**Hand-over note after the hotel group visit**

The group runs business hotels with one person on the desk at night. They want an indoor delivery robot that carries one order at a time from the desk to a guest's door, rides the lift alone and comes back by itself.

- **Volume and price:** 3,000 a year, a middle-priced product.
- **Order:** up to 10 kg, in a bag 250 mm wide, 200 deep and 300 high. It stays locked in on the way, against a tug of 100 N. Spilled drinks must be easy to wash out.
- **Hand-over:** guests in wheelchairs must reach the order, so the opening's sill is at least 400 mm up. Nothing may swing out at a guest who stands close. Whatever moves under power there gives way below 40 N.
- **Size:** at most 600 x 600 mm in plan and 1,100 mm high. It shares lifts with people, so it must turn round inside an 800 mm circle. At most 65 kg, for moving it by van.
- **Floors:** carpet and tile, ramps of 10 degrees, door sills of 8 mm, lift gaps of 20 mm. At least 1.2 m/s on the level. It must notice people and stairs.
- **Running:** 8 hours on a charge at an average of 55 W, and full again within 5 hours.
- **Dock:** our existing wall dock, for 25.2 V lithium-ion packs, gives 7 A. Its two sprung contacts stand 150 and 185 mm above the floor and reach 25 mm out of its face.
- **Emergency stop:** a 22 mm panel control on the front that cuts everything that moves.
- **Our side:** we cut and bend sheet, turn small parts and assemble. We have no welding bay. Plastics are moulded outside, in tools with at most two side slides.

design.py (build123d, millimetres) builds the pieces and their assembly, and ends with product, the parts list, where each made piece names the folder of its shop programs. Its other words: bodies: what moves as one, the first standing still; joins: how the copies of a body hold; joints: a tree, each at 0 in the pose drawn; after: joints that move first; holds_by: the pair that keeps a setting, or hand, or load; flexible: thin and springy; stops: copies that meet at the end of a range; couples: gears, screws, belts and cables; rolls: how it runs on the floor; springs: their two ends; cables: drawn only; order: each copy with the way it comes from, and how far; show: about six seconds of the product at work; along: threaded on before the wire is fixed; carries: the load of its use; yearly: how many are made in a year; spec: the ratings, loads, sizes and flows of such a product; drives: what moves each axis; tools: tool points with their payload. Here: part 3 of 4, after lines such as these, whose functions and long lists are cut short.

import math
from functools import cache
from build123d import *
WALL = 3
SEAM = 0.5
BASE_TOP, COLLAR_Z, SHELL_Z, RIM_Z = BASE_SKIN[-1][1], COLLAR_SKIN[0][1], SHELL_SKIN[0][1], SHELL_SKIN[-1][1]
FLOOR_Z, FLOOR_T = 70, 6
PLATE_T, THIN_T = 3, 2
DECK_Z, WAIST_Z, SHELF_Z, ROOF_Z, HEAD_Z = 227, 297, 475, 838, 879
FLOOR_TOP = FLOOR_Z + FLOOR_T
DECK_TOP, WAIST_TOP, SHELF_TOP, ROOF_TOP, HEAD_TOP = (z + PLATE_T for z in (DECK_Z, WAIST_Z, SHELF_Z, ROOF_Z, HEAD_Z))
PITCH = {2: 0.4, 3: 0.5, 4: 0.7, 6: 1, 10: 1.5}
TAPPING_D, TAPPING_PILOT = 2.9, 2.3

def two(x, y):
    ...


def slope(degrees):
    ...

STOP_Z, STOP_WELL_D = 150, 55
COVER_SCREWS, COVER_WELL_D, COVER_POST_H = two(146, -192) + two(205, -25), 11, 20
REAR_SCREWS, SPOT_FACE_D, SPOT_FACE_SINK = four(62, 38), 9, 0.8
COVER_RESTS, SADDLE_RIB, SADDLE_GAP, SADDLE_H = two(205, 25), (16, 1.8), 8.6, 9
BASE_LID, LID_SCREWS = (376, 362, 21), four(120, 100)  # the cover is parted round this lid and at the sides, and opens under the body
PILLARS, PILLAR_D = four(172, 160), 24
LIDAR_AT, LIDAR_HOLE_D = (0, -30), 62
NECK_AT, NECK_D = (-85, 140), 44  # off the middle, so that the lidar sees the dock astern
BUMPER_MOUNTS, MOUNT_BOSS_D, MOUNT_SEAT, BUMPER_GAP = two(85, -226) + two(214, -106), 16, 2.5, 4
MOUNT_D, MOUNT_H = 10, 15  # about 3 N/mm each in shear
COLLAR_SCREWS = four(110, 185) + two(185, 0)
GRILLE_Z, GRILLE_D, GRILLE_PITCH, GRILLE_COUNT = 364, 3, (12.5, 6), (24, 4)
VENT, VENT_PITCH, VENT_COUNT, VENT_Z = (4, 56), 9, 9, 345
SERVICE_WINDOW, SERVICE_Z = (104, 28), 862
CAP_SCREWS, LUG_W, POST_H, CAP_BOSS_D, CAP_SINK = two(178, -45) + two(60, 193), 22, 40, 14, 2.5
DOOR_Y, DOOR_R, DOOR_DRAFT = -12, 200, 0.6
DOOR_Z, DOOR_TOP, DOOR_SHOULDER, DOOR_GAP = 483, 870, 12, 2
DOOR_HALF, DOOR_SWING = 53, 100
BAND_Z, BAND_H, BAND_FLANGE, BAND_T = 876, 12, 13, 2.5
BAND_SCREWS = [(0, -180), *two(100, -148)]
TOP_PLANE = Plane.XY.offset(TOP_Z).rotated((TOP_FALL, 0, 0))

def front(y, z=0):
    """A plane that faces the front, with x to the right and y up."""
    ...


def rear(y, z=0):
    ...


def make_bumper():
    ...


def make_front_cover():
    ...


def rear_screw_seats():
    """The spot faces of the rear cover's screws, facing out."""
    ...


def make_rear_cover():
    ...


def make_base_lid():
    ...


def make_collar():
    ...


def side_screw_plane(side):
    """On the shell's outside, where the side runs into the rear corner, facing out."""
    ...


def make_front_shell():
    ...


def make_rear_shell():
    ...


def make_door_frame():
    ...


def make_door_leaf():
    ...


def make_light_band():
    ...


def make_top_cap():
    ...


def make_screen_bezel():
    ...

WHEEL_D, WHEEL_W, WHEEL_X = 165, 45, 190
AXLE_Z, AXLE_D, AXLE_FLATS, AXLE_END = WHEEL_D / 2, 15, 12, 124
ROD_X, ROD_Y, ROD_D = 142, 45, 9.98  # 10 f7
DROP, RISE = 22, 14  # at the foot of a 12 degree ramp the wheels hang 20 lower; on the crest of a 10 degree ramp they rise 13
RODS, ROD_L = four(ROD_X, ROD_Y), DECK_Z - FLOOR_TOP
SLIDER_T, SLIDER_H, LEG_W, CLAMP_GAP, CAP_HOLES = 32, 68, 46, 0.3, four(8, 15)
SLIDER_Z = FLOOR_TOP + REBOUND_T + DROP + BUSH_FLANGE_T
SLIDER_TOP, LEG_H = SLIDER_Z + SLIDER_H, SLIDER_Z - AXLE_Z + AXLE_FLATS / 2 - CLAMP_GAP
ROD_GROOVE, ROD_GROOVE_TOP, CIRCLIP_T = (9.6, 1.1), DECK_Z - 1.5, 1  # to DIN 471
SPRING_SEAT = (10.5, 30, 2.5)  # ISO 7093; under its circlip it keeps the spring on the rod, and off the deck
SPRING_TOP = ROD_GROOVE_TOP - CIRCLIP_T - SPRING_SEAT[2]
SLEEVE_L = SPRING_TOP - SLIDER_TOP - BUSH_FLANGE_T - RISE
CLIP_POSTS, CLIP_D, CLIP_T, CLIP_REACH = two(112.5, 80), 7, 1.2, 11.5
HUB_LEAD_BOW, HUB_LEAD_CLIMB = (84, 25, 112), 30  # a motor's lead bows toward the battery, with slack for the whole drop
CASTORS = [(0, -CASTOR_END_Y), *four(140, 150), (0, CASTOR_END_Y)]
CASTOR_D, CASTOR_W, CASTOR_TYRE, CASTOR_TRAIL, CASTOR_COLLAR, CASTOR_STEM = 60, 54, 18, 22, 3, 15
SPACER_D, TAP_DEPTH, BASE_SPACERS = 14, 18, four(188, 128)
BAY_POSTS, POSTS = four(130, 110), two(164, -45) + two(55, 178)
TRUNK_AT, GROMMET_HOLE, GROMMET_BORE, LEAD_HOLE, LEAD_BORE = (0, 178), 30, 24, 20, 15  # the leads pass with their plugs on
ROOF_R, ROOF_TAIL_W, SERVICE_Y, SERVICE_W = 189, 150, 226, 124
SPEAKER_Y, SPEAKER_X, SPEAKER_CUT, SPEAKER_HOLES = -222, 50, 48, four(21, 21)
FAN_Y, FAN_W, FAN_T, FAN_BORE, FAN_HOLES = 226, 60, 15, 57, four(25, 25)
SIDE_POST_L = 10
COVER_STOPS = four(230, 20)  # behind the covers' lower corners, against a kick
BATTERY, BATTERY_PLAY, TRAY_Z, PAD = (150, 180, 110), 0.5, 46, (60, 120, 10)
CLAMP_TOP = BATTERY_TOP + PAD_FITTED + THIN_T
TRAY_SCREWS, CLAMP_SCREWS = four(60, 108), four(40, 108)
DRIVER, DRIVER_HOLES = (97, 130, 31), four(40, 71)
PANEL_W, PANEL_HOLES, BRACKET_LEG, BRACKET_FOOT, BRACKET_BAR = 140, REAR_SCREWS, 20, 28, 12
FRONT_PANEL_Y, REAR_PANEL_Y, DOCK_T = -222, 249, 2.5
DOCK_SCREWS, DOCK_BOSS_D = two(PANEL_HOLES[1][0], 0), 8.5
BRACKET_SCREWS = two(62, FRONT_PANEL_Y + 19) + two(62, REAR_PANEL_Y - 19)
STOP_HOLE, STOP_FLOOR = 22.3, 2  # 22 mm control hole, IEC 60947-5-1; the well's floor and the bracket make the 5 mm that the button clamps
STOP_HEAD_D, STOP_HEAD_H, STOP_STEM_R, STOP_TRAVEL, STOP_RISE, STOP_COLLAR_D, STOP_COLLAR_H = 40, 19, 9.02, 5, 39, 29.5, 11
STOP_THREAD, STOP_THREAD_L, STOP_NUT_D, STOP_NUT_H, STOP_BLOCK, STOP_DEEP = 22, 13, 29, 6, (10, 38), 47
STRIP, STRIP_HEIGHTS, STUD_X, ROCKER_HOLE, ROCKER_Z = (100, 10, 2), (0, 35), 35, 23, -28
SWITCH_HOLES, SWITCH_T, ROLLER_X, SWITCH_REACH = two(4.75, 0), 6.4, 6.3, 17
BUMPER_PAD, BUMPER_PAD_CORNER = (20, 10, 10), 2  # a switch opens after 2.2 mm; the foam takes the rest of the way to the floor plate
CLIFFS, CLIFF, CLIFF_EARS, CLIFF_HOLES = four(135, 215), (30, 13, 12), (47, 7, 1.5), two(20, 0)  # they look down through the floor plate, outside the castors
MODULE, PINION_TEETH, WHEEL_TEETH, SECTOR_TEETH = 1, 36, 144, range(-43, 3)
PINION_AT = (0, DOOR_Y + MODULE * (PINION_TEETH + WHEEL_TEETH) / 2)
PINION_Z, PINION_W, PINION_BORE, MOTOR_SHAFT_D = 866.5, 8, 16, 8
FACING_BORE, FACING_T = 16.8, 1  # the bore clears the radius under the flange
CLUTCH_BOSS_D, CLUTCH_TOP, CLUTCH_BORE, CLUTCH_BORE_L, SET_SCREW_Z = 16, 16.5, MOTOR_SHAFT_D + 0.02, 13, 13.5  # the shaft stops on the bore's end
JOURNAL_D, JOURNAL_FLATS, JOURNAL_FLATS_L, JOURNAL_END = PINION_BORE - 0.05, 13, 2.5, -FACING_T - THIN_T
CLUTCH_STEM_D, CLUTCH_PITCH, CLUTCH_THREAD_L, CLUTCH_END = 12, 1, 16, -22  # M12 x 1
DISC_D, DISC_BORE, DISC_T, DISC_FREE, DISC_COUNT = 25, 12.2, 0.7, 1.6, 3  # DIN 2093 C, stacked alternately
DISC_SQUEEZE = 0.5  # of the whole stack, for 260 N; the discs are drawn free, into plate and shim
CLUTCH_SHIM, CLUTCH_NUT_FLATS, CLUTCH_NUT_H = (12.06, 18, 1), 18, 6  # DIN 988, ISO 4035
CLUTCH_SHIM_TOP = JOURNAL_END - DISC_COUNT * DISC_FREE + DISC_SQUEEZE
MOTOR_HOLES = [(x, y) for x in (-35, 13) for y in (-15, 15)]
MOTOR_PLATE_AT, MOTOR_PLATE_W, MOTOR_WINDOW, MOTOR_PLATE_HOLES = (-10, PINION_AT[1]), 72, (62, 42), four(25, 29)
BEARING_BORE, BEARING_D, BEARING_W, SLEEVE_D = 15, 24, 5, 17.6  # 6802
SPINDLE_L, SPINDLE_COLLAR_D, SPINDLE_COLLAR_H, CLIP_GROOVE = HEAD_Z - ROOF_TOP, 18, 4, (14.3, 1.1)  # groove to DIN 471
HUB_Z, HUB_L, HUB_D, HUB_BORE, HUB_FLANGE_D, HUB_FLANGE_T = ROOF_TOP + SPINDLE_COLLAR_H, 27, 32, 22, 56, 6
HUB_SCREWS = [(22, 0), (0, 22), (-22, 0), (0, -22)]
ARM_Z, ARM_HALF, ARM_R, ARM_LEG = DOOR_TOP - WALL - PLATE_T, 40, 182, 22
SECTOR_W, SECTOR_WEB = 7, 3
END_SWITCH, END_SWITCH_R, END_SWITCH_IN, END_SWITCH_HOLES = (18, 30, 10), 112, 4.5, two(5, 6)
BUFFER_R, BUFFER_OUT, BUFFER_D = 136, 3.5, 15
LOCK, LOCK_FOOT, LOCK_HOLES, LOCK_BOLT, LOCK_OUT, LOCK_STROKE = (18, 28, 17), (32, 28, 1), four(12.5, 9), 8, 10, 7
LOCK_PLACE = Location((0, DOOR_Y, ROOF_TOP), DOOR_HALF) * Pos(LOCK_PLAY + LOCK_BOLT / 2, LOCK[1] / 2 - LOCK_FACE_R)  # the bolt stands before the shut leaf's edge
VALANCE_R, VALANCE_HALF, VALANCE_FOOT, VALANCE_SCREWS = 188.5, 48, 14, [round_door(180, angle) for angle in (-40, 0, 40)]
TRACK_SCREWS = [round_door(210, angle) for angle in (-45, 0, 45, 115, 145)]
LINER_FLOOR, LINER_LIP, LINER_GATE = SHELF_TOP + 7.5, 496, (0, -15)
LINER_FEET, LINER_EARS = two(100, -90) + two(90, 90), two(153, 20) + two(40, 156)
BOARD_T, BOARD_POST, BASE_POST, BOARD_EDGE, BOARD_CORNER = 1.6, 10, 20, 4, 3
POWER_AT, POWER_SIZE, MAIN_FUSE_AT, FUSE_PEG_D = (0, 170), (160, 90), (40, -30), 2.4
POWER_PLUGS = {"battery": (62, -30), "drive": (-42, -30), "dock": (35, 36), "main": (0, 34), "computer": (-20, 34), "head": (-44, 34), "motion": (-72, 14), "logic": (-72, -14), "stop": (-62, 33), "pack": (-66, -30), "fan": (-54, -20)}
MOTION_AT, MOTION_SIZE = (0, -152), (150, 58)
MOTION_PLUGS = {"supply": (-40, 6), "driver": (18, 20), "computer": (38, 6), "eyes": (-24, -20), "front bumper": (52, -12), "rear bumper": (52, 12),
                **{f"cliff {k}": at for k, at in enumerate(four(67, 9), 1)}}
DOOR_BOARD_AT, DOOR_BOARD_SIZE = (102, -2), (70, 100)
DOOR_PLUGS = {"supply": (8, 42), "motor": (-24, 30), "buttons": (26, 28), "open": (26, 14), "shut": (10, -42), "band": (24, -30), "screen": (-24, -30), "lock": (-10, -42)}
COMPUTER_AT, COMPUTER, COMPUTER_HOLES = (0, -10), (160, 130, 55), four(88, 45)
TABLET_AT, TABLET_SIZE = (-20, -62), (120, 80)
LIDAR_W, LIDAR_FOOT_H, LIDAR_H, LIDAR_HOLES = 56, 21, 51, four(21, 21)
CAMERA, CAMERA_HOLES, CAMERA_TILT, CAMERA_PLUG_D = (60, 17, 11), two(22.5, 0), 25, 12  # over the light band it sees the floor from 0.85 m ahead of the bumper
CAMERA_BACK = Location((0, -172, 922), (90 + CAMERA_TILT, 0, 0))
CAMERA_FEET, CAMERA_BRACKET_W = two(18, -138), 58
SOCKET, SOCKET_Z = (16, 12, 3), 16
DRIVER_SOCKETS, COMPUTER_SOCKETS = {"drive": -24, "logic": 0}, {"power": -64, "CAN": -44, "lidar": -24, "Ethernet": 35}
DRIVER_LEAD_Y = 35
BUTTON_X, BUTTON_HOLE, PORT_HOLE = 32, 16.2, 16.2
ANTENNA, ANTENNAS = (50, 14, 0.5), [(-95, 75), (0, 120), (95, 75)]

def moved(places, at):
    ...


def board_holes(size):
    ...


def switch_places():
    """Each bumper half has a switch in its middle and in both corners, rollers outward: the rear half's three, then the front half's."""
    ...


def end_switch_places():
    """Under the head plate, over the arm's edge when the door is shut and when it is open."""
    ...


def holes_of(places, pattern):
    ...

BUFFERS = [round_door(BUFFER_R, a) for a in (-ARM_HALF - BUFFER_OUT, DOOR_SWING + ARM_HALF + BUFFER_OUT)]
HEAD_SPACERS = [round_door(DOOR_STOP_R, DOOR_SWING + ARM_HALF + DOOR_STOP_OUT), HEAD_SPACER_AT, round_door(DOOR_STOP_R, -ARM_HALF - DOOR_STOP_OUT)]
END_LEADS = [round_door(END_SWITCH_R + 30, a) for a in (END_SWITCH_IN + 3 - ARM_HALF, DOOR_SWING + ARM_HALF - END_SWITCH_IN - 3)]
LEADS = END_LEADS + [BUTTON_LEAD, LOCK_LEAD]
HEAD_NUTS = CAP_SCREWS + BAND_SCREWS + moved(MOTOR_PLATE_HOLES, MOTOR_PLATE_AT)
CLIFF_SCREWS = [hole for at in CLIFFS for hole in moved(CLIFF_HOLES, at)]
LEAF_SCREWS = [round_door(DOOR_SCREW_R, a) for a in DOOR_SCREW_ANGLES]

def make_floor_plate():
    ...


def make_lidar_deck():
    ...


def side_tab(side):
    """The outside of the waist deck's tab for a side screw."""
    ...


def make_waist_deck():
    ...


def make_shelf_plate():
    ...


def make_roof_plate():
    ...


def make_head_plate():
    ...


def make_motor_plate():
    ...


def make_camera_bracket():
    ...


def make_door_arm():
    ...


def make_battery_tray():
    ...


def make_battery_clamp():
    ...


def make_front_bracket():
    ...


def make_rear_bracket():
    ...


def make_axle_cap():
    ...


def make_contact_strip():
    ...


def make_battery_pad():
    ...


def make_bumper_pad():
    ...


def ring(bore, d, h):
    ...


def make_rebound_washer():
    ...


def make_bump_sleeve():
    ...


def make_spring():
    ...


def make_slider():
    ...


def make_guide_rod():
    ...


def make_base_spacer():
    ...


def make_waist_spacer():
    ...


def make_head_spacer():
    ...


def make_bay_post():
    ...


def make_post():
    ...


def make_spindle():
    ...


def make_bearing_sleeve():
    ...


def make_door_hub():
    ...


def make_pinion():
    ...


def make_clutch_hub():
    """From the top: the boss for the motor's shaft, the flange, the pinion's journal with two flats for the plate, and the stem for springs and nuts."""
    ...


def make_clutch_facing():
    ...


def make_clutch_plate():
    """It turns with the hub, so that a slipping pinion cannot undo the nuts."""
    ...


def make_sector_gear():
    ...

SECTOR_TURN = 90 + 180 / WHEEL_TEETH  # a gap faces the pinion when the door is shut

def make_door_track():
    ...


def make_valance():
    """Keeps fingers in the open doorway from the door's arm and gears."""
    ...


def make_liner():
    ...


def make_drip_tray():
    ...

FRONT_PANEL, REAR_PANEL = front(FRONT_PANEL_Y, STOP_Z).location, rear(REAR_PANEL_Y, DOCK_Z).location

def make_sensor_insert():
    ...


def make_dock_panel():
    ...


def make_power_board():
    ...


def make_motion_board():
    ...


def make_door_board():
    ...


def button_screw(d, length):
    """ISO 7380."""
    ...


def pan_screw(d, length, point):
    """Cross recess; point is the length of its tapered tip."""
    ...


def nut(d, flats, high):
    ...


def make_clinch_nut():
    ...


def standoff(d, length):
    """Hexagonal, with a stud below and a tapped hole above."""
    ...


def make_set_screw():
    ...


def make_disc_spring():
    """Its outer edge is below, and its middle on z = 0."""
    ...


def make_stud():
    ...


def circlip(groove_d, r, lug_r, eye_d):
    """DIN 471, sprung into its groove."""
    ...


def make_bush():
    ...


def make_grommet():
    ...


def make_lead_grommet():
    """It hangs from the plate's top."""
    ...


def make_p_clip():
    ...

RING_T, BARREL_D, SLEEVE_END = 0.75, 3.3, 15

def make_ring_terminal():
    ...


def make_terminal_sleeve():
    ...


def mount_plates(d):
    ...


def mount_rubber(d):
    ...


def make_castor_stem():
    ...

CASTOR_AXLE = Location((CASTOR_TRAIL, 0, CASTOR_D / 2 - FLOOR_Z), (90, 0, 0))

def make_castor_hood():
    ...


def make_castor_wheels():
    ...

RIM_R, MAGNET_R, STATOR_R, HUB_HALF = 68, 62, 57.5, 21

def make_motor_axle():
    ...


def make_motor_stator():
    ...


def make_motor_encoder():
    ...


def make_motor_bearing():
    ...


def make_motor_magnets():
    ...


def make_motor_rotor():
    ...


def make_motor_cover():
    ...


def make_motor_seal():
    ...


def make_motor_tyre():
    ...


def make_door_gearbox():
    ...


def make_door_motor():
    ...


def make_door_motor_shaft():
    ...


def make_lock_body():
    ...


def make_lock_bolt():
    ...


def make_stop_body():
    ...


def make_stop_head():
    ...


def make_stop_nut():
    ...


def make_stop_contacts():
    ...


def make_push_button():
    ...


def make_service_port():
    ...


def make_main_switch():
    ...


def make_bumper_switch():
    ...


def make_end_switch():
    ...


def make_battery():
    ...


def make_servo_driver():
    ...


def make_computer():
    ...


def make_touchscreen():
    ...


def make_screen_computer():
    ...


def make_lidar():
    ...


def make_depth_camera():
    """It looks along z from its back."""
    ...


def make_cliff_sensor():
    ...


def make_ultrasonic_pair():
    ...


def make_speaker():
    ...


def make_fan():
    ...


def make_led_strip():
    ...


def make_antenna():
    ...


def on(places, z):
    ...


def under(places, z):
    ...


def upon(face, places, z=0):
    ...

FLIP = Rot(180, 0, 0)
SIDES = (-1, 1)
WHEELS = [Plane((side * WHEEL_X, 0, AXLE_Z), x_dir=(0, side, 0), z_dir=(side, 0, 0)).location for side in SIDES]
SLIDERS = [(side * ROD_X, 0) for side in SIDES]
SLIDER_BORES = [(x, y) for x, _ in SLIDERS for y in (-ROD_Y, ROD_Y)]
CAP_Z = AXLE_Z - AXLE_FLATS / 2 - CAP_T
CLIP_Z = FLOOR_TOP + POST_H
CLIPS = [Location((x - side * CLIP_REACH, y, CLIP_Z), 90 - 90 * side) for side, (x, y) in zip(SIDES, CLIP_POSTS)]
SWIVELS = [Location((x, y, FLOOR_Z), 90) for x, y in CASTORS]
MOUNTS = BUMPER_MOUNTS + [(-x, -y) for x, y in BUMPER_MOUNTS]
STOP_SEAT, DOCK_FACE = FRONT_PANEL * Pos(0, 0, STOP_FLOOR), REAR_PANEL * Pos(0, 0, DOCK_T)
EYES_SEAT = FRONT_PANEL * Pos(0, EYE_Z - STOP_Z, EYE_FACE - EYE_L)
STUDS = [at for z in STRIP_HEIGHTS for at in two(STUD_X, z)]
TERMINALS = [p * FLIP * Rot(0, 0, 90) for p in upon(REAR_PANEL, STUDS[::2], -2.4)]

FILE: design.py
SPEAKERS = upon(front(SPEAKER_Y, GRILLE_Z).location, two(SPEAKER_X, 0))
FAN = rear(FAN_Y - PLATE_T, VENT_Z).location * FLIP
SERVICE = rear(SERVICE_Y, SERVICE_Z).location
DOOR_MOTOR = Pos(*PINION_AT, HEAD_TOP + PLATE_T) * FLIP
CLUTCH = Pos(*PINION_AT, PINION_Z)
DISCS = [CLUTCH * Location((0, 0, JOURNAL_END + DISC_SQUEEZE / 2 - (k + 0.5) * DISC_FREE), (180 * (k + 1), 0, 0)) for k in range(DISC_COUNT)]
DOOR_BEARINGS = [Pos(0, DOOR_Y, z) for z in (HUB_Z, HUB_Z + HUB_L - BEARING_W)]
BASE_BOARD_HOLES = moved(board_holes(POWER_SIZE), POWER_AT) + moved(board_holes(MOTION_SIZE), MOTION_AT)
HEAD_BOARD_HOLES = moved(board_holes(DOOR_BOARD_SIZE), DOOR_BOARD_AT) + moved(board_holes(TABLET_SIZE), TABLET_AT)
BASE_BOARD_TOP, HEAD_BOARD_TOP = FLOOR_TOP + BASE_POST + BOARD_T, HEAD_TOP + BOARD_POST + BOARD_T
ANTENNA_PLACES = upon(TOP_PLANE.location, ANTENNAS, -WALL)

if __name__ == "__main__":
    m6, m4, m4_short, m4_long, m3 = button_screw(6, 16), button_screw(4, 8), button_screw(4, 6), button_screw(4, 12), button_screw(3, 6)
    tapping, clinch = pan_screw(TAPPING_D, 9.5, 2.3), make_clinch_nut()
    bumper = make_bumper()
    assembly = Compound(children=[
        Pos(0, 0, FLOOR_Z) * make_floor_plate(),  # Floor plate-1
        *(SWIVELS * make_castor_stem()),  # Castor stem
        *(SWIVELS * make_castor_hood()),  # Castor hood
        *([p * CASTOR_AXLE for p in SWIVELS] * make_castor_wheels()),  # Castor wheels
        *(on(CASTORS, FLOOR_TOP) * nut(10, 16, 8.4)),  # Castor nut
        *(on(SLIDER_BORES, FLOOR_TOP) * make_guide_rod()),  # Guide rod
        *(on(BASE_SPACERS, FLOOR_TOP) * make_base_spacer()),  # Base spacer
        *(under(RODS + BASE_SPACERS, FLOOR_Z) * m6),  # Floor screw
        *(on(SLIDER_BORES, FLOOR_TOP) * make_rebound_washer()),  # Rebound washer
        *(on(SLIDERS, SLIDER_Z) * make_slider()),  # Slider
        *(on(SLIDER_BORES, SLIDER_TOP) * make_bush()),  # Upper bush
        *(under(SLIDER_BORES, SLIDER_Z) * make_bush()),  # Lower bush
        *(on(SLIDER_BORES, SPRING_TOP - SLEEVE_L) * make_bump_sleeve()),  # Bump sleeve
        *(on(SLIDER_BORES, SLIDER_TOP) * make_spring()),  # Spring
        *(on(SLIDER_BORES, SPRING_TOP) * ring(*SPRING_SEAT)),  # Spring seat
        *(on(SLIDER_BORES, ROD_GROOVE_TOP - CIRCLIP_T) * circlip(ROD_GROOVE[0], 6.1, 1.6, 1.5)),  # Rod circlip
        *(WHEELS * make_motor_axle()),  # Hub motor axle
        *(WHEELS * make_motor_stator()),  # Hub motor stator
        *([p * Pos(0, 0, -3.6) for p in WHEELS] * make_motor_encoder()),  # Hub motor encoder
        *([p * Pos(0, 0, z) for p in WHEELS for z in (-17, 8)] * make_motor_bearing()),  # Hub motor bearing
        *(WHEELS * make_motor_rotor()),  # Hub motor rotor
        *([p * Pos(0, 0, -12) for p in WHEELS] * make_motor_magnets()),  # Hub motor magnets
        *(WHEELS * make_motor_cover()),  # Hub motor cover
        *([p * Pos(0, 0, -HUB_HALF) for p in WHEELS] * make_motor_seal()),  # Hub motor seal
        *(WHEELS * make_motor_tyre()),  # Hub motor tyre
        *(on(SLIDERS, CAP_Z) * make_axle_cap()),  # Axle cap
        *(under([hole for at in SLIDERS for hole in moved(CAP_HOLES, at)], CAP_Z) * button_screw(6, 20)),  # Axle screw
        *(on(CLIP_POSTS + COVER_STOPS, FLOOR_TOP) * standoff(4, POST_H)),  # Floor standoff
        *(CLIPS * make_p_clip()),  # Lead clip
        *(on(CLIP_POSTS, CLIP_Z + 2 * CLIP_T + 0.2) * m4),  # Clip screw
        *(under(MOUNTS, FLOOR_Z) * mount_plates(MOUNT_D)),  # Rubber mount plates
        *(under(MOUNTS, FLOOR_Z) * mount_rubber(MOUNT_D)),  # Rubber mount body
        *(on(CLIFFS, FLOOR_TOP) * make_cliff_sensor()),  # Cliff sensor
        *(on(CLIFF_SCREWS, FLOOR_TOP + CLIFF_EARS[2]) * m3),  # Cliff screw
        *(switch_places() * make_bumper_switch()),  # Bumper switch

        *(on(holes_of(switch_places(), SWITCH_HOLES), FLOOR_TOP + SWITCH_T) * pan_screw(2, 10, 0.25)),  # Switch screw
        Pos(0, 0, 0) * bumper,  # Bumper-1
        Rot(0, 0, 180) * bumper,  # Bumper-2
        *([p * Location((ROLLER_X, SWITCH_REACH, BUMPER_PAD[1] / 2 + SEAM), (-90, 0, 0)) for p in switch_places()] * make_bumper_pad()),  # Bumper pad
        *(under(MOUNTS, FLOOR_Z - MOUNT_H - MOUNT_SEAT) * m4_short),  # Bumper screw
        Pos(0, 0, TRAY_Z) * make_battery_tray(),  # Battery tray-1
        *(under(TRAY_SCREWS, FLOOR_Z - THIN_T) * m4),  # Tray screw
        Pos(0, 0, TRAY_Z + THIN_T) * make_battery(),  # Battery-1
        Pos(0, 0, CLAMP_TOP - THIN_T - PAD[2]) * make_battery_pad(),  # Battery pad-1
        Pos(0, 0, FLOOR_TOP) * make_battery_clamp(),  # Battery clamp-1
        *(under(DRIVER_HOLES, CLAMP_TOP - THIN_T) * clinch),  # Clamp nut
        *(on(CLAMP_SCREWS, FLOOR_TOP + THIN_T) * m4_short),  # Clamp screw
        Pos(0, 0, CLAMP_TOP) * make_servo_driver(),  # Servo driver-1
        *(on(DRIVER_HOLES, CLAMP_TOP + THIN_T) * m4_short),  # Driver screw
        *(on(BASE_BOARD_HOLES, FLOOR_TOP) * standoff(3, BASE_POST)),  # Base standoff
        Pos(*POWER_AT, FLOOR_TOP + BASE_POST) * make_power_board(),  # Power board-1
        Pos(*MOTION_AT, FLOOR_TOP + BASE_POST) * make_motion_board(),  # Motion board-1
        *((on(BASE_BOARD_HOLES, BASE_BOARD_TOP) + on(HEAD_BOARD_HOLES, HEAD_BOARD_TOP)) * m3),  # Board screw
        Pos(0, FRONT_PANEL_Y, FLOOR_TOP) * make_front_bracket(),  # Front bracket-1
        Location((0, REAR_PANEL_Y, FLOOR_TOP), 180) * make_rear_bracket(),  # Rear bracket-1
        *(on(BRACKET_SCREWS, FLOOR_TOP + PLATE_T) * clinch),  # Foot nut
        *(under(BRACKET_SCREWS, DECK_Z - PLATE_T) * clinch),  # Bracket nut
        *([p * FLIP for p in upon(FRONT_PANEL, PANEL_HOLES, -PLATE_T) + upon(REAR_PANEL, REAR_SCREWS + DOCK_SCREWS, -PLATE_T)] * clinch),  # Leg nut
        *(under(BRACKET_SCREWS, FLOOR_Z) * m4_long),  # Foot screw
        FRONT_PANEL * make_sensor_insert(),  # Sensor insert-1
        STOP_SEAT * make_stop_body(),  # Stop button body-1
        STOP_SEAT * make_stop_head(),  # Stop button head-1
        STOP_SEAT * Pos(0, 0, -PLATE_T) * make_stop_nut(),  # Stop button nut-1
        STOP_SEAT * make_stop_contacts(),  # Stop button contacts-1
        EYES_SEAT * make_ultrasonic_pair(),  # Ultrasonic pair-1
        EYES_SEAT * Pos(0, 0, -WALL) * FLIP * tapping,  # Sensor screw-1
        REAR_PANEL * make_dock_panel(),  # Dock panel-1
        *(upon(DOCK_FACE, [(0, z) for z in STRIP_HEIGHTS]) * make_contact_strip()),  # Contact strip
        *([p * FLIP for p in upon(DOCK_FACE, STUDS, STRIP[2])] * make_stud()),  # Contact stud
        *([p * FLIP for p in upon(REAR_PANEL, STUDS)] * nut(3, 5.5, 2.4)),  # Contact nut
        *(TERMINALS * make_ring_terminal()),  # Terminal ring
        *(TERMINALS * make_terminal_sleeve()),  # Terminal sleeve
        *([p * Pos(0, 0, RING_T) for p in TERMINALS] * nut(3, 5.5, 2.4)),  # Terminal nut
        DOCK_FACE * Pos(0, ROCKER_Z) * make_main_switch(),  # Main switch-1
        *((upon(FRONT_PANEL, PANEL_HOLES, WALL) + upon(DOCK_FACE, DOCK_SCREWS)) * m4),  # Panel screw
        Pos(0, 0, DECK_Z) * make_lidar_deck(),  # Lidar deck-1
        *(under(COVER_SCREWS + COVER_RESTS + LID_SCREWS, DECK_Z) * clinch),  # Deck nut
        *(on(RODS + BASE_SPACERS, DECK_TOP) * m6),  # Deck screw
        *(on(BRACKET_SCREWS, DECK_TOP) * m4),  # Bracket screw
        *(on(PILLARS, DECK_TOP) * make_waist_spacer()),  # Waist spacer
        *((under(PILLARS, DECK_Z) + on(PILLARS, WAIST_TOP)) * m6),  # Waist screw
        Pos(*LIDAR_AT, DECK_TOP) * make_lidar(),  # Lidar-1
        *(under(moved(LIDAR_HOLES, LIDAR_AT), DECK_Z) * button_screw(3, 8)),  # Lidar screw
        *(([Pos(*NECK_AT, z) for z in (DECK_Z, WAIST_Z)] + [Pos(*TRUNK_AT, z) for z in (SHELF_Z, ROOF_Z, HEAD_Z)]) * make_grommet()),  # Grommet
        Pos(0, 0, 0) * make_base_lid(),  # Base lid-1
        *(on(LID_SCREWS, DECK_TOP + WALL) * m4),  # Lid screw
        *(on(COVER_SCREWS + COVER_RESTS, DECK_TOP) * standoff(4, COVER_POST_H)),  # Cover standoff
        Pos(0, 0, 0) * make_front_cover(),  # Front cover-1
        Pos(0, 0, 0) * make_rear_cover(),  # Rear cover-1
        *(on(COVER_SCREWS, DECK_TOP + COVER_POST_H + WALL) * m4),  # Cover screw
        *(rear_screw_seats() * button_screw(4, 16)),  # Rear screw
        Pos(0, 0, WAIST_Z) * make_waist_deck(),  # Waist deck-1
        *(under(moved(COMPUTER_HOLES, COMPUTER_AT), WAIST_Z) * clinch),  # Computer nut
        *(upon(rear(FAN_Y, VENT_Z).location, FAN_HOLES) * clinch),  # Fan nut
        *([side_tab(side).offset(-PLATE_T).location * FLIP for side in SIDES] * clinch),  # Side nut
        Pos(0, 0, 0) * make_collar(),  # Collar-1
        *(on(COLLAR_SCREWS, WAIST_TOP) * tapping),  # Collar screw
        Pos(*COMPUTER_AT, WAIST_TOP) * make_computer(),  # Navigation computer-1
        *(on(moved(COMPUTER_HOLES, COMPUTER_AT), WAIST_TOP + THIN_T) * m4),  # Computer screw
        *(SPEAKERS * make_speaker()),  # Loudspeaker
        *([p for face in SPEAKERS for p in upon(face, SPEAKER_HOLES, 1)] * m3),  # Speaker screw
        FAN * make_fan(),  # Fan-1
        *(upon(FAN, FAN_HOLES, FAN_T) * button_screw(4, 20)),  # Fan screw
        *([side_tab(side).location for side in SIDES] * standoff(4, SIDE_POST_L)),  # Side standoff
        *(on(BAY_POSTS, WAIST_TOP) * make_bay_post()),  # Bay post
        *((under(BAY_POSTS, WAIST_Z) + on(BAY_POSTS, SHELF_TOP)) * m6),  # Bay screw
        Pos(0, 0, SHELF_Z) * make_shelf_plate(),  # Shelf plate-1
        *(under(TRACK_SCREWS, SHELF_Z) * clinch),  # Shelf nut
        *(on(POSTS, SHELF_TOP) * make_post()),  # Post
        *((under(POSTS, SHELF_Z) + on(POSTS, ROOF_TOP)) * m6),  # Post screw
        Pos(0, DOOR_Y, SHELF_TOP) * make_door_track(),  # Door track-1
        *(on(TRACK_SCREWS, SHELF_TOP + WALL) * m4),  # Track screw
        Pos(0, 0, 0) * make_liner(),  # Liner-1
        Pos(0, 0, LINER_FLOOR) * make_drip_tray(),  # Drip tray-1
        Pos(0, 0, ROOF_Z) * make_roof_plate(),  # Roof plate-1
        *(on(LINER_EARS, ROOF_TOP) * tapping),  # Roof screw
        Pos(0, DOOR_Y, ROOF_TOP) * make_valance(),  # Valance-1
        *(on(VALANCE_SCREWS, ROOF_TOP + WALL) * m3),  # Valance screw
        LOCK_PLACE * make_lock_body(),  # Lock body-1
        LOCK_PLACE * make_lock_bolt(),  # Lock bolt-1
        *(upon(LOCK_PLACE, LOCK_HOLES, LOCK_FOOT[2]) * pan_screw(3, 4, 0.35)),  # Lock screw
        *(upon(SERVICE, two(BUTTON_X, 0)) * make_push_button()),  # Service button
        SERVICE * make_service_port(),  # Service port-1
        *([p * FLIP for p in upon(SERVICE, two(BUTTON_X, 0) + [(0, 0)], -PLATE_T)] * nut(16, 18, 3)),  # Panel nut
        Pos(0, DOOR_Y, ROOF_TOP) * make_spindle(),  # Spindle-1
        *(on(HEAD_SPACERS, ROOF_TOP) * make_head_spacer()),  # Head spacer
        *((under(HEAD_SPACERS + [(0, DOOR_Y)], ROOF_Z) + on(HEAD_SPACERS + [(0, DOOR_Y)], HEAD_TOP)) * m6),  # Head screw
        Pos(0, DOOR_Y, HUB_Z) * make_door_hub(),  # Door hub-1
        *(DOOR_BEARINGS * ring(BEARING_BORE, 17.9, BEARING_W)),  # Bearing inner ring
        *(DOOR_BEARINGS * ring(18, BEARING_D, BEARING_W)),  # Bearing outer ring
        Pos(0, DOOR_Y, HUB_Z + BEARING_W) * make_bearing_sleeve(),  # Bearing sleeve-1
        Pos(0, DOOR_Y, HUB_Z + HUB_L) * circlip(CLIP_GROOVE[0], 8.9, 1.9, 1.7),  # Circlip-1
        Pos(0, DOOR_Y, ARM_Z) * make_door_arm(),  # Door arm-1
        *(under(LEAF_SCREWS, ARM_Z) * clinch),  # Arm nut
        Location((0, DOOR_Y, ARM_Z + PLATE_T), SECTOR_TURN) * make_sector_gear(),  # Sector gear-1
        *(on(moved(HUB_SCREWS, (0, DOOR_Y)), ARM_Z + PLATE_T + SECTOR_WEB) * m4_long),  # Hub screw
        Pos(0, DOOR_Y, 0) * make_door_leaf(),  # Door leaf-1
        *(on(LEAF_SCREWS, DOOR_TOP) * m4),  # Leaf screw
        Pos(0, 0, HEAD_Z) * make_head_plate(),  # Head plate-1
        *((under(HEAD_NUTS, HEAD_Z) + on(BUFFERS, HEAD_TOP)) * clinch),  # Head nut
        *(on(LEADS, HEAD_TOP) * make_lead_grommet()),  # Lead grommet
        *(under(BUFFERS, HEAD_Z) * mount_plates(BUFFER_D)),  # Door buffer plates
        *(under(BUFFERS, HEAD_Z) * mount_rubber(BUFFER_D)),  # Door buffer body
        Pos(*MOTOR_PLATE_AT, HEAD_TOP) * make_motor_plate(),  # Motor plate-1
        *(on(moved(MOTOR_PLATE_HOLES, MOTOR_PLATE_AT), HEAD_TOP + PLATE_T) * m4),  # Motor plate screw
        DOOR_MOTOR * make_door_gearbox(),  # Door gearbox-1
        DOOR_MOTOR * make_door_motor(),  # Door motor-1
        DOOR_MOTOR * make_door_motor_shaft(),  # Door motor shaft-1
        *(under(moved(MOTOR_HOLES, PINION_AT), HEAD_TOP) * m4),  # Motor screw
        CLUTCH * make_clutch_hub(),  # Clutch hub-1
        CLUTCH * make_pinion(),  # Pinion-1
        *([CLUTCH * Pos(0, 0, z) for z in (PINION_W, -FACING_T)] * make_clutch_facing()),  # Clutch facing
        CLUTCH * Pos(0, 0, JOURNAL_END) * make_clutch_plate(),  # Clutch plate-1
        *(DISCS * make_disc_spring()),  # Disc spring
        CLUTCH * Pos(0, 0, CLUTCH_SHIM_TOP - CLUTCH_SHIM[2]) * ring(*CLUTCH_SHIM),  # Clutch shim-1
        *([CLUTCH * Pos(0, 0, CLUTCH_SHIM_TOP - CLUTCH_SHIM[2] - k * CLUTCH_NUT_H) for k in (1, 2)] * nut(CLUTCH_STEM_D, CLUTCH_NUT_FLATS, CLUTCH_NUT_H)),  # Clutch nut
        Location((MOTOR_SHAFT_D - 1, PINION_AT[1], PINION_Z + SET_SCREW_Z), (0, 90, 0)) * make_set_screw(),  # Set screw-1
        *(end_switch_places() * make_end_switch()),  # End switch
        *([p for face in end_switch_places() for p in upon(face, END_SWITCH_HOLES, END_SWITCH[2] - 3)] * button_screw(3, 10)),  # End switch screw
        *(on(HEAD_BOARD_HOLES, HEAD_TOP) * standoff(3, BOARD_POST)),  # Board standoff
        Pos(*DOOR_BOARD_AT, HEAD_TOP + BOARD_POST) * make_door_board(),  # Door board-1
        Pos(*TABLET_AT, HEAD_TOP + BOARD_POST) * make_screen_computer(),  # Screen computer-1
        Pos(0, 0, HEAD_TOP) * make_camera_bracket(),  # Camera bracket-1
        CAMERA_BACK * make_depth_camera(),  # Depth camera-1
        *(([p * FLIP for p in upon(CAMERA_BACK, CAMERA_HOLES, -THIN_T)] + on(CAMERA_FEET, HEAD_TOP + THIN_T)) * m3),  # Camera screw
        *(on(CAP_SCREWS, HEAD_TOP) * standoff(4, POST_H)),  # Cap standoff
        Pos(0, 0, 0) * make_front_shell(),  # Front shell-1
        Pos(0, 0, 0) * make_door_frame(),  # Door frame-1
        Pos(0, 0, 0) * make_rear_shell(),  # Rear shell-1
        *([side_screw_plane(side).offset(0.05).location for side in SIDES] * button_screw(4, 10)),  # Side screw
        Pos(0, 0, 0) * make_light_band(),  # Light band-1
        Pos(0, 0, 0) * make_led_strip(),  # LED strip-1
        *(on(BAND_SCREWS, BAND_Z + BAND_H) * m4_long),  # Band screw
        Pos(0, 0, 0) * make_top_cap(),  # Top cap-1
        *(ANTENNA_PLACES * make_antenna()),  # Antenna
        *(on(CAP_SCREWS, RIM_Z - CAP_SINK) * m4_long),  # Cap screw
        TOP_PLANE.location * make_screen_bezel(),  # Screen bezel-1
        TOP_PLANE.location * make_touchscreen(),  # Touchscreen-1
    ])


def copies(name, last, first=1):
    return [f"{name}-{k}" for k in range(first, last + 1)]


def made(name, material, finish, **more):
    return {name: {"folder": name.lower().replace(" ", "_"), "material": material, "finish": finish, **more}}


def standard(size, *names):
    return {name: {"bought": size} for name in names}


def unit(title, *parts):
    """The pieces of one bought unit, each as name, material, finish, grams and its threads."""
    return {name: {"bought": title, "material": material, "finish": finish, "grams": grams, **({"threads": threads} if threads else {})} for name, material, finish, grams, *threads in parts}


def thread(male, d, z0, z1, at=(0, 0), pitch=None):
    return {"male": male, "d": d, "pitch": pitch or PITCH[d], "from": [*at, z0], "to": [*at, z1]}


def put(way, travel, *names):
    return {"put": [n for entry in names for n in ([entry] if isinstance(entry, str) else entry)], "from": list(way), "travel": travel}


def group(name, first, *steps):
    return {"group": name, "steps": [{"put": [first]}, *steps]}


def cable(d, *corners, finish="black rubber"):
    """A lead in the frame through these corners, each bent to four diameters where there is room."""
    points = [Vector(c) for c in corners]
    legs = [b - a for a, b in zip(points, points[1:])]
    room = [leg.length / (1 if k in (0, len(legs) - 1) else 2) for k, leg in enumerate(legs)]
    way = [(points[0], legs[0])]
    for k, (a, b) in enumerate(zip(legs, legs[1:])):
        reach = min(4 * d * slope(a.get_angle(b) / 2), room[k], room[k + 1])
        way += [(points[k + 1] - a.normalized() * reach, a), (points[k + 1] + b.normalized() * reach, b)]
    way.append((points[-1], legs[-1]))
    way = [now for now, then in zip(way, way[1:] + [None]) if then is None or (then[0] - now[0]).length > 0.5]
    return {"d": d, "finish": finish, "through": [["frame", [round(v, 1) for v in at], [round(v, 3) for v in to.normalized()]] for at, to in way]}


def plug(board, name, rise):
    """A plug on a board, and the corner above it."""
    at, plugs, top = {"power": (POWER_AT, POWER_PLUGS, BASE_BOARD_TOP), "motion": (MOTION_AT, MOTION_PLUGS, BASE_BOARD_TOP), "door": (DOOR_BOARD_AT, DOOR_PLUGS, HEAD_BOARD_TOP)}[board]
    x, y = moved([plugs[name]], at)[0]
    return [(x, y, top), (x, y, rise)]


def into(board, name, rise):
    return plug(board, name, rise)[::-1]


def tag(switch, side, z):
    """A bumper switch's tab, the corner behind it."""
    at, behind = ((switch_places()[switch] * Pos(8 * side, y, SWITCH_T / 2)).position for y in (-9, -22))
    return [at, behind, (behind.X, behind.Y, z)]


def cliff_lead(k, *way, z=116):
    x, y = CLIFFS[k]
    return cable(2.5, (x, y, FLOOR_TOP + CLIFF_EARS[2]), (x, y, z), *[(*at, z) for at in way], *into("motion", f"cliff {k + 1}", z), finish="grey rubber")


def neck(dx, dy, *heights):
    return [(NECK_AT[0] + dx, NECK_AT[1] + dy, z) for z in heights]


def computer_socket(name):
    """The corner behind a socket of the navigation computer, and the socket."""
    return [(COMPUTER_SOCKETS[name], COMPUTER_REAR + behind, COMPUTER_LEAD_Z) for behind in (30, 0)]


def driver_socket(name):
    return [(DRIVER_SOCKETS[name], DRIVER[1] / 2 + behind, DRIVER_LEAD_Z) for behind in (30, 0)]


def end_lead(k):
    (x, y), z = END_LEADS[k], HEAD_Z - END_SWITCH[2] / 2
    return [(end_switch_places()[k] * Pos(0, -END_SWITCH[1] / 2, END_SWITCH[2] / 2)).position, (x, y, z), (x, y, 906)]


def hub_lead(side, name):
    """Loops freely from the axle to its clip, and turns back over it to the driver."""
    (x, y, _), z, top = CLIPS[side > 0].position, CLIP_Z + CLIP_T + CLIP_D / 2, DRIVER_LEAD_Z
    bow = (side * HUB_LEAD_BOW[0], *HUB_LEAD_BOW[1:]), Vector(0, 1, 0).rotate(Axis.X, HUB_LEAD_CLIMB)
    way = [bow, ((x, y - 8, z), (0, 1, 0)), ((x, y + 8, z), (0, 1, 0)), ((x, y + 38, (z + top) / 2), (0, 0, 1)), ((x, y + 8, top), (0, -1, 0)), ((side * DRIVER[0] / 2, DRIVER_LEAD_Y, top), (-side, 0, 0))]
    return {"d": CLIP_D, "finish": "black rubber", "through": [[f"{name} slider", [side * AXLE_END, 0, AXLE_Z], [-side, 0, 0]], *[["frame", list(at), list(to)] for at, to in way]]}


def dock_lead(k):
    """From a ring terminal's sleeve to the power board."""
    out, bend = ((TERMINALS[k] * Pos(SLEEVE_END + more, 0, BARREL_D / 2)).position for more in (0, 12))
    return [out, bend, *into("power", "dock", bend.Z)]


def clinched(plate, nuts):
    return [[nut, plate, "press"] for nut in nuts]


def bracket_nuts(k):
    return copies("Foot nut", 2 * k, 2 * k - 1), copies("Bracket nut", 2 * k, 2 * k - 1), copies("Leg nut", 4) if k == 1 else copies("Leg nut", 10, 5)


def bracket_steps(k, inward):
    """The clinch nuts of a panel bracket go in from its open side."""
    feet, heads, legs = bracket_nuts(k)
    return [put((0, inward, 0), 30, legs), *[{"put": nuts, "path": [[0, 0, up], [0, 20 * inward, 0]]} for nuts, up in ((feet, 5), (heads, -5))]]


ABOVE, BELOW, AHEAD, BEHIND = (0, 0, 1), (0, 0, -1), (0, -1, 0), (0, 1, 0)
NAMES = {-1: "left", 1: "right"}  # as seen from the front
STEEL, ALLOY, PAINT = "mild steel S235", "aluminium 5052-H32", "dark grey paint"
FIXED_PARTS, TURNING_PARTS = ("axle", "stator", "encoder"), ("rotor", "magnets", "cover", "seal", "tyre")
CASTOR_NUMBERS = range(1, len(CASTORS) + 1)
MOUNT_THREADS = thread(True, 4, 0, -10), thread(False, 4, MOUNT_H, MOUNT_H - 4)
TABLET_REAR = TABLET_AT[1] + TABLET_SIZE[1] / 2
COMPUTER_REAR, COMPUTER_FRONT = COMPUTER_AT[1] + COMPUTER[1] / 2, COMPUTER_AT[1] - COMPUTER[1] / 2
DRIVER_LEAD_Z, COMPUTER_LEAD_Z = CLAMP_TOP + SOCKET_Z, WAIST_TOP + SOCKET_Z


def motor_parts(k, parts):
    return [f"Hub motor {part}-{k}" for part in parts] + (copies("Hub motor bearing", 2 * k, 2 * k - 1) if "axle" in parts else [])


def bushes(k):
    return [copies(name, 2 * k, 2 * k - 1) for name in ("Upper bush", "Lower bush")]


product = {
    "name": "Hotel delivery robot",
    "yearly": 3000,
    "pieces": {
        **made("Front cover", "ABS", "white plastic"),
        **made("Rear cover", "ABS", "white plastic"),
        **made("Base lid", "ABS", "white plastic"),
        **made("Bumper", "ABS", "#45474a plastic"),
        **made("Collar", "ABS", "white plastic"),
        **made("Front shell", "ABS", "white plastic"),
        **made("Rear shell", "ABS", "white plastic"),
        **made("Door frame", "ABS", "black plastic"),
        **made("Door leaf", "PC-ABS", "black plastic"),
        **made("Top cap", "PC", "black plastic"),  # a black grade that passes the depth camera's infrared
        **made("Light band", "PC", "#7a2cf0 plastic"),
        **made("Valance", "ABS", "black plastic"),
        **made("Liner", "ABS", "light grey plastic"),
        **made("Drip tray", "ABS", "grey plastic"),
        **made("Sensor insert", "ABS", "white plastic"),
        **made("Dock panel", "ABS V0", "black plastic"),
        **made("Door track", "acetal (POM)", "black plastic"),
        **made("Sector gear", "acetal (POM)", "white plastic"),
        **made("Floor plate", STEEL, PAINT),
        **made("Lidar deck", STEEL, PAINT),
        **made("Waist deck", STEEL, PAINT),
        **made("Shelf plate", ALLOY, "aluminium"),
        **made("Roof plate", ALLOY, "aluminium"),
        **made("Head plate", ALLOY, "aluminium"),
        **made("Motor plate", ALLOY, "aluminium"),
        **made("Door arm", STEEL, "zinc steel"),
        **made("Battery tray", STEEL, PAINT),
        **made("Battery clamp", STEEL, "zinc steel"),
        **made("Front bracket", STEEL, "zinc steel"),
        **made("Rear bracket", STEEL, "zinc steel"),
        **made("Camera bracket", STEEL, "zinc steel"),
        **made("Axle cap", STEEL, "zinc steel"),
        **made("Contact strip", "brass C260", "nickel"),
        **made("Battery pad", "foam", "black foam"),
        **made("Bumper pad", "foam", "black foam"),
        **made("Rebound washer", "rubber NBR", "black rubber"),
        **made("Bump sleeve", "TPU", "#c8a040 plastic"),
        **made("Spring", "spring steel", "steel"),
        **made("Slider", "aluminium 6061-T6", "aluminium"),
        **made("Guide rod", "stainless steel 303", "stainless steel"),
        **made("Base spacer", "free-cutting steel 11SMnPb30", "zinc steel"),
        **made("Waist spacer", "free-cutting steel 11SMnPb30", "zinc steel"),
        **made("Head spacer", "aluminium 6061-T6", "aluminium"),
        **made("Bay post", "aluminium 6063-T6", "aluminium"),
        **made("Post", "aluminium 6063-T6", "aluminium"),
        **made("Spindle", "stainless steel 303", "stainless steel"),
        **made("Bearing sleeve", "stainless steel 303", "stainless steel"),
        **made("Door hub", "aluminium 6061-T6", "aluminium"),
        **made("Pinion", "brass C360", "brass"),
        **made("Power board", "FR4", "green"),
        **made("Motion board", "FR4", "green"),
        **made("Door board", "FR4", "green"),
        **made("Screen bezel", "acrylic", "black plastic"),
        **made("Clutch hub", "free-cutting steel 11SMnPb30", "blackened steel"),
        **made("Clutch plate", STEEL, "blackened steel"),
        **made("Clutch facing", "phenolic laminate", "brown plastic"),  # cotton cloth grade; it runs dry
        # Machine screws, studs and nuts are bought with a locking patch, which their names leave out
        **standard("ISO7380 M6x16", "Floor screw", "Deck screw", "Waist screw", "Bay screw", "Post screw", "Head screw"),
        **standard("ISO7380 M6x20", "Axle screw"),
        **standard("ISO7380 M4x6", "Bumper screw", "Clamp screw", "Driver screw"),
        **standard("ISO7380 M4x8", "Tray screw", "Clip screw", "Bracket screw", "Panel screw", "Lid screw", "Cover screw", "Computer screw"),
        **standard("ISO7380 M4x8", "Track screw", "Leaf screw", "Motor screw", "Motor plate screw"),
        **standard("ISO7380 M4x10", "Side screw"),
        **standard("ISO7380 M4x12", "Foot screw", "Hub screw", "Band screw", "Cap screw"),
        **standard("ISO7380 M4x16", "Rear screw"),
        **standard("ISO7380 M4x20", "Fan screw"),
        **standard("ISO7380 M3x6", "Board screw", "Speaker screw", "Valance screw", "Camera screw", "Cliff screw"),
        **standard("ISO7380 M3x8", "Lidar screw"),
        **standard("ISO7380 M3x10", "End switch screw"),
        **standard("ISO7045 M2x10", "Switch screw"),
        **standard("ISO7045 M3x4", "Lock screw"),
        **standard("TAPPING 2.9x9.5", "Collar screw", "Roof screw", "Sensor screw"),
        **standard("ISO4026 M3x4", "Set screw"),
        **standard("ISO4035 M12x1", "Clutch nut"),
        **standard("ISO4032 M10", "Castor nut"),
        **standard("ISO4032 M3", "Contact nut", "Terminal nut"),
        **standard("CLINCH M4", "Clamp nut", "Foot nut", "Bracket nut", "Leg nut", "Deck nut", "Computer nut", "Fan nut", "Side nut", "Shelf nut", "Arm nut", "Head nut"),
        **standard("STUD M3x12", "Contact stud"),
        **standard("BEARING 6802", "Bearing inner ring", "Bearing outer ring"),
        **unit("brushless hub motor 165 x 45, 24 V 200 W, 6 N m, Hall sensors and 1024-pulse encoder",
               ("Hub motor axle", "steel", "steel", 130), ("Hub motor stator", "electrical steel and copper", "copper", 1600), ("Hub motor encoder", "FR4", "green", 10),
               ("Hub motor bearing", "steel", "steel", 30), ("Hub motor rotor", "steel", "black paint", 950), ("Hub motor magnets", "neodymium", "nickel", 240),
               ("Hub motor cover", "aluminium", "black paint", 130), ("Hub motor seal", "rubber NBR", "black rubber", 2), ("Hub motor tyre", "polyurethane", "dark grey plastic", 360)),
        **unit("apparatus castor with two 60 mm wheels, ball bearings in wheels and swivel, polyurethane treads, height 70, stem M10, for 50 kg", ("Castor stem", "zinc steel", "zinc steel", 25, thread(True, 10, 0, CASTOR_STEM)),
               ("Castor hood", "pa6", "dark grey plastic", 41), ("Castor wheels", "pa6", "grey plastic", 56)),
        **unit("worm gear motor 24 V 60 rpm, 1 N m, 58 x 40, shaft 8 mm, with encoder", ("Door gearbox", "zinc alloy", "zinc alloy", 230, *[thread(False, 4, 0, -6, at) for at in MOTOR_HOLES]),
               ("Door motor", "nickel steel", "nickel", 170), ("Door motor shaft", "steel", "steel", 19)),
        **unit("solenoid bolt lock 12 V 4 W, sprung out, bolt 8 x 8, stroke 7, holds 150 N", ("Lock body", "zinc steel", "zinc steel", 32), ("Lock bolt", "steel", "nickel", 13)),

        **unit("emergency stop button 22 mm, 40 mm head, twist release, 2 NC", ("Stop button body", "pa6", "black plastic", 14, thread(True, STOP_THREAD, -STOP_THREAD_L, -0.5, pitch=1.5)),
               ("Stop button head", "pa6", "#b5281c plastic", 14), ("Stop button contacts", "pa6", "grey plastic", 28),
               ("Stop button nut", "pa6", "grey plastic", 4, thread(False, STOP_THREAD, -STOP_FLOOR - STOP_NUT_H, -STOP_FLOOR, pitch=1.5))),
        **unit("bonded rubber mount, 10 across and 15 high, 45 Shore A, M4 male and female",
               ("Rubber mount plates", "zinc steel", "zinc steel", 3.5, *MOUNT_THREADS), ("Rubber mount body", "rubber", "black rubber", 1)),
        **unit("bonded rubber mount, 15 across and 15 high, M4 male and female",
               ("Door buffer plates", "zinc steel", "zinc steel", 5, *MOUNT_THREADS), ("Door buffer body", "rubber", "black rubber", 2.4)),
        **unit("8 inch touchscreen 1280 x 800 with cover glass, 5 V 3 W", ("Touchscreen", "glass", "#6fb0f0 plastic", 260)),
        **unit("flanged composite bush 10 x 12 x 12, flange 18", *[(name, "mild steel strip with sintered bronze and PTFE lining", "tin-plated steel", 4.2) for name in ("Upper bush", "Lower bush")]),
        **unit("lithium-ion battery pack 25.2 V 20 Ah with protection board, thermistor and CAN gauge, 10 A charge, XT60 lead", ("Battery", "cells in abs", "blue plastic", 4000)),
        **unit("two-channel servo driver 24 V, 15 A a channel, 30 A peak, CAN, 12 V logic supply and enable input, shorts the phases without supply", ("Servo driver", "aluminium", "black paint", 430)),
        **unit("fanless industrial computer 12 V 20 W with CAN, Ethernet and audio amplifier", ("Navigation computer", "aluminium", "dark grey paint", 1200)),
        **unit("screen computer module 12 V 6 W with Wi-Fi and 4G", ("Screen computer", "FR4", "#1c4a78 plastic", 120)),
        **unit("time-of-flight lidar 360 degrees, 25 m, 5 V 2 W", ("Lidar", "pc", "black plastic", 110, *[thread(False, 3, 0, 6, at) for at in LIDAR_HOLES])),
        **unit("infrared depth camera, USB, 5 V 2 W", ("Depth camera", "aluminium", "grey paint", 25, *[thread(False, 3, 0, 6, at) for at in CAMERA_HOLES])),
        **unit("infrared cliff sensor, range 40 to 300 mm, analogue output, 5 V 30 mA", ("Cliff sensor", "abs", "black plastic", 4)),
        **unit("ultrasonic range sensor with two transducers, 5 V", ("Ultrasonic pair", "abs", "black plastic", 18)),
        **unit("2 inch loudspeaker in a square frame, 4 ohm 5 W", ("Loudspeaker", "zinc steel", "black paint", 106)),
        **unit("60 mm case fan 12 V 1.6 W", ("Fan", "pbt", "black plastic", 41)),
        **unit("RGB LED strip 8 mm, 12 V 3 W, self-adhesive", ("LED strip", "silicone", "white plastic", 6)),
        **unit("flexible antenna 50 x 14, self-adhesive", ("Antenna", "polyimide", "black plastic", 1)),
        **unit("subminiature microswitch with lever, roller, 20 x 10, 5 A, tab 2.8", ("Bumper switch", "pbt", "black plastic", 2)),
        **unit("flat inductive proximity switch 30 x 18 x 10, 5 mm, 12 V, NPN", ("End switch", "pbt", "yellow plastic", 12)),
        **unit("round rocker switch, hole 23, on-off, 16 A 250 V", ("Main switch", "pa6", "black plastic", 8.5)),
        **unit("panel push button 16 mm, momentary, flush, 3 A", ("Service button", "stainless steel 304", "stainless steel", 16, thread(True, 16, 0, -15, pitch=1))),
        **unit("USB-C panel socket M16", ("Service port", "nickel brass", "nickel", 14, thread(True, 16, 0, -18, pitch=1))),
        **unit("panel nut M16 x 1", ("Panel nut", "nickel brass", "nickel", 2.4, thread(False, 16, 0, 3, pitch=1))),
        **unit("shaft circlip DIN 471 15 x 1, groove 14.3 x 1.1", ("Circlip", "spring steel", "blackened steel", 0.7)),
        **unit("shaft circlip DIN 471 10 x 1, groove 9.6 x 1.1", ("Rod circlip", "spring steel", "blackened steel", 0.4)),
        **unit("large or penny washer ISO7093 M10, 30 x 2.5, zinc steel", ("Spring seat", "zinc steel", "zinc steel", 12)),
        **unit("shim ring 12 x 18 x 1, steel, DIN 988", ("Clutch shim", "steel strip, cold rolled", "steel", 1.11)),
        "Disc spring": {"bought": "disc spring DIN 2093 C, 25 x 12.2 x 0.7, 600 N", "material": "spring steel 51CrV4", "finish": "phosphated, dark grey", "grams": 2.05, "flexible": True},
        "Grommet": {"bought": "open cable grommet, hole 30, bore 24, groove 3", "material": "rubber", "finish": "black rubber", "grams": 3.5, "flexible": True},
        "Lead grommet": {"bought": "rubber grommet for a 20 mm hole, 20 x 15, 3 mm panel", "material": "rubber", "finish": "black rubber", "grams": 2.2, "flexible": True},
        "Lead clip": {"bought": "nylon P-clip 7 mm, 10 wide, M4, black", "material": "pa6", "finish": "black plastic", "grams": 0.7, "flexible": True},
        **unit("crimp ring terminal M3, red, 0.5-1.5 mm2", ("Terminal ring", "copper, tinned", "tin", 0.42), ("Terminal sleeve", "pvc", "red plastic", 0.08)),
        **unit("brass pillar M3, male and female, 10 high", ("Board standoff", "brass", "brass", 2, thread(True, 3, 0, -6), thread(False, 3, BOARD_POST, 2))),
        **unit("brass pillar M3, male and female, 20 high", ("Base standoff", "brass", "brass", 4, thread(True, 3, 0, -6), thread(False, 3, BASE_POST, BASE_POST - 10))),
        **unit("brass pillar M4, male and female, 10 high", ("Side standoff", "brass", "brass", 3.5, thread(True, 4, 0, -8), thread(False, 4, SIDE_POST_L, 2))),
        **unit("brass pillar M4, male and female, 20 high", ("Cover standoff", "brass", "brass", 7, thread(True, 4, 0, -8), thread(False, 4, COVER_POST_H, COVER_POST_H - 10))),
        **unit("brass pillar M4, male and female, 40 high",
               *[(name, "brass", "brass", 14, thread(True, 4, 0, -8), thread(False, 4, POST_H, POST_H - 10)) for name in ("Floor standoff", "Cap standoff")]),
    },
    "bodies": {
        "frame": ["Floor plate-1"],
        **{f"{NAMES[side]} slider": [f"Slider-{k}", f"Axle cap-{k}", *copies("Axle screw", 4 * k, 4 * k - 3), *sum(bushes(k), []), *motor_parts(k, FIXED_PARTS)] for k, side in enumerate(SIDES, 1)},
        **{f"{NAMES[side]} wheel": motor_parts(k, TURNING_PARTS) for k, side in enumerate(SIDES, 1)},
        **{f"castor {k}": [f"Castor hood-{k}"] for k in CASTOR_NUMBERS},
        **{f"castor wheels {k}": [f"Castor wheels-{k}"] for k in CASTOR_NUMBERS},
        "door": ["Door leaf-1", "Door arm-1", "Door hub-1", "Sector gear-1", *copies("Bearing outer ring", 2), *copies("Hub screw", 4), *copies("Leaf screw", 4), *copies("Arm nut", 4)],
        # The clutch slips only when the door is forced with over 30 N at its edge, and has no joint here
        "pinion": ["Pinion-1", "Set screw-1", "Door motor shaft-1", "Clutch hub-1", "Clutch plate-1", "Clutch shim-1", *copies("Clutch facing", 2), *copies("Disc spring", DISC_COUNT), *copies("Clutch nut", 2)],
        "lock bolt": ["Lock bolt-1"],
        "stop button": ["Stop button head-1"],
    },
    "joins": [
        *[[bush, f"Slider-{k}", "press"] for k in (1, 2) for bush in sum(bushes(k), [])],
        *[[f"{stop}-{k}", f"Guide rod-{k}", "press"] for stop in ("Bump sleeve", "Rebound washer") for k in range(1, 5)],
        *[[f"Contact stud-{k}", f"Contact strip-{(k + 1) // 2}", "press"] for k in range(1, 5)],
        *[[outer, "Door hub-1", "press"] for outer in copies("Bearing outer ring", 2)],
        # Clinch nuts are pressed in until the sheet flows into their grooves, which are not drawn
        *clinched("Battery clamp-1", copies("Clamp nut", 4)), *clinched("Lidar deck-1", copies("Deck nut", 10)), *clinched("Shelf plate-1", copies("Shelf nut", 5)),
        *[join for k, end in enumerate(("Front", "Rear"), 1) for join in clinched(f"{end} bracket-1", sum(bracket_nuts(k), []))],
        *clinched("Waist deck-1", copies("Computer nut", 4) + copies("Fan nut", 4) + copies("Side nut", 2)),
        *clinched("Door arm-1", copies("Arm nut", 4)), *clinched("Head plate-1", copies("Head nut", 13)),
        *[[f"Bumper pad-{k}", f"Bumper-{2 if k < 4 else 1}", "glue"] for k in range(1, 7)],
        *[[f"Rod circlip-{k}", f"Guide rod-{k}", "snap"] for k in range(1, 5)],
        *[[antenna, "Top cap-1", "glue"] for antenna in copies("Antenna", 3)],
        ["Battery pad-1", "Battery clamp-1", "glue"], ["Door frame-1", "Front shell-1", "glue"], ["LED strip-1", "Light band-1", "glue"],
        ["Screen bezel-1", "Top cap-1", "glue"], ["Touchscreen-1", "Screen bezel-1", "glue"],
        ["Main switch-1", "Dock panel-1", "snap"], ["Circlip-1", "Spindle-1", "snap"], ["Drip tray-1", "Liner-1", "rests"],
    ],
    # A bumper half gives on its rubber mounts: a switch opens at about 20 N and 2 to 4 mm, and after 6 mm its nose is flush with the cover. The halves and the small switches have no joints here
    "joints": [
        *[{"name": f"{NAMES[side]} suspension", "type": "slide", "on": "frame", "moves": f"{NAMES[side]} slider", "at": [side * ROD_X, 0, SLIDER_Z], "axis": [0, 0, 1],
           "range": [-DROP, RISE], "holds_by": "load"} for side in SIDES],  # the springs press the wheels onto the floor, which sets the joint
        *[{"name": f"{NAMES[side]} wheel", "type": "hinge", "on": f"{NAMES[side]} slider", "moves": f"{NAMES[side]} wheel", "at": [side * WHEEL_X, 0, AXLE_Z], "axis": [1, 0, 0]} for side in SIDES],
        *[{"name": f"swivel {k}", "type": "hinge", "on": "frame", "moves": f"castor {k}", "at": [x, y, FLOOR_Z], "axis": [0, 0, 1]} for k, (x, y) in enumerate(CASTORS, 1)],
        *[{"name": f"castor wheels {k}", "type": "hinge", "on": f"castor {k}", "moves": f"castor wheels {k}", "at": [x, y + CASTOR_TRAIL, CASTOR_D / 2], "axis": [1, 0, 0]} for k, (x, y) in enumerate(CASTORS, 1)],
        {"name": "door", "type": "hinge", "on": "frame", "moves": "door", "at": [0, DOOR_Y, ARM_Z], "axis": [0, 0, 1], "range": [0, DOOR_SWING], "after": {"lock": LOCK_STROKE}},
        {"name": "lock", "type": "slide", "on": "frame", "moves": "lock bolt", "at": list((LOCK_PLACE * Pos(0, 0, LOCK[2] / 2)).position), "axis": list(Plane(LOCK_PLACE).y_dir), "range": [0, LOCK_STROKE]},
        {"name": "pinion", "type": "hinge", "on": "frame", "moves": "pinion", "at": [*PINION_AT, PINION_Z], "axis": [0, 0, 1]},
        {"name": "stop button", "type": "slide", "on": "frame", "moves": "stop button", "at": [0, FRONT_PANEL_Y - STOP_FLOOR - STOP_RISE, STOP_Z], "axis": [0, 1, 0], "range": [0, STOP_TRAVEL]},
    ],
    "stops": [
        *[{"joint": f"{NAMES[side]} suspension", "at": RISE, "between": [f"Upper bush-{2 * k}", f"Bump sleeve-{2 * k}"]} for k, side in enumerate(SIDES, 1)],
        *[{"joint": f"{NAMES[side]} suspension", "at": -DROP, "between": [f"Lower bush-{2 * k}", f"Rebound washer-{2 * k}"]} for k, side in enumerate(SIDES, 1)],
        {"joint": "lock", "at": LOCK_STROKE, "between": ["Lock bolt-1", "Lock body-1"]},
        {"joint": "stop button", "at": STOP_TRAVEL, "between": ["Stop button head-1", "Stop button body-1"]},
    ],
    "springs": [{"copy": f"Spring-{k}", "from": [f"{NAMES[x / ROD_X]} slider", [x, y, SLIDER_TOP]], "to": ["frame", [x, y, SPRING_TOP]]} for k, (x, y) in enumerate(SLIDER_BORES, 1)],
    "couples": [{"follows": "pinion", "drive": "door", "ratio": -WHEEL_TEETH / PINION_TEETH, "between": ["Pinion-1", "Sector gear-1"]}],
    "drives": [
        *[{"joint": f"{NAMES[side]} wheel", "by": [f"Hub motor stator-{k}", f"Hub motor magnets-{k}"], "rated": 6, "peak": 12, "speed": 1044} for k, side in enumerate(SIDES, 1)],
        {"joint": "door", "by": ["Door gearbox-1", "Door motor shaft-1"], "rated": 3.8, "peak": 5, "speed": 72, "brake": True},  # no brake, but a worm that locks itself and holds the door until the clutch slips, at 6 N m
        {"joint": "lock", "by": ["Lock body-1", "Lock bolt-1"], "rated": 2, "peak": 2, "speed": 70},
    ],
    "rolls": {"along": [0, -1, 0], "wheels": [*[[f"{NAMES[side]} wheel", f"Hub motor tyre-{k}"] for k, side in enumerate(SIDES, 1)], *[[f"castor wheels {k}", f"Castor wheels-{k}"] for k in CASTOR_NUMBERS]]},
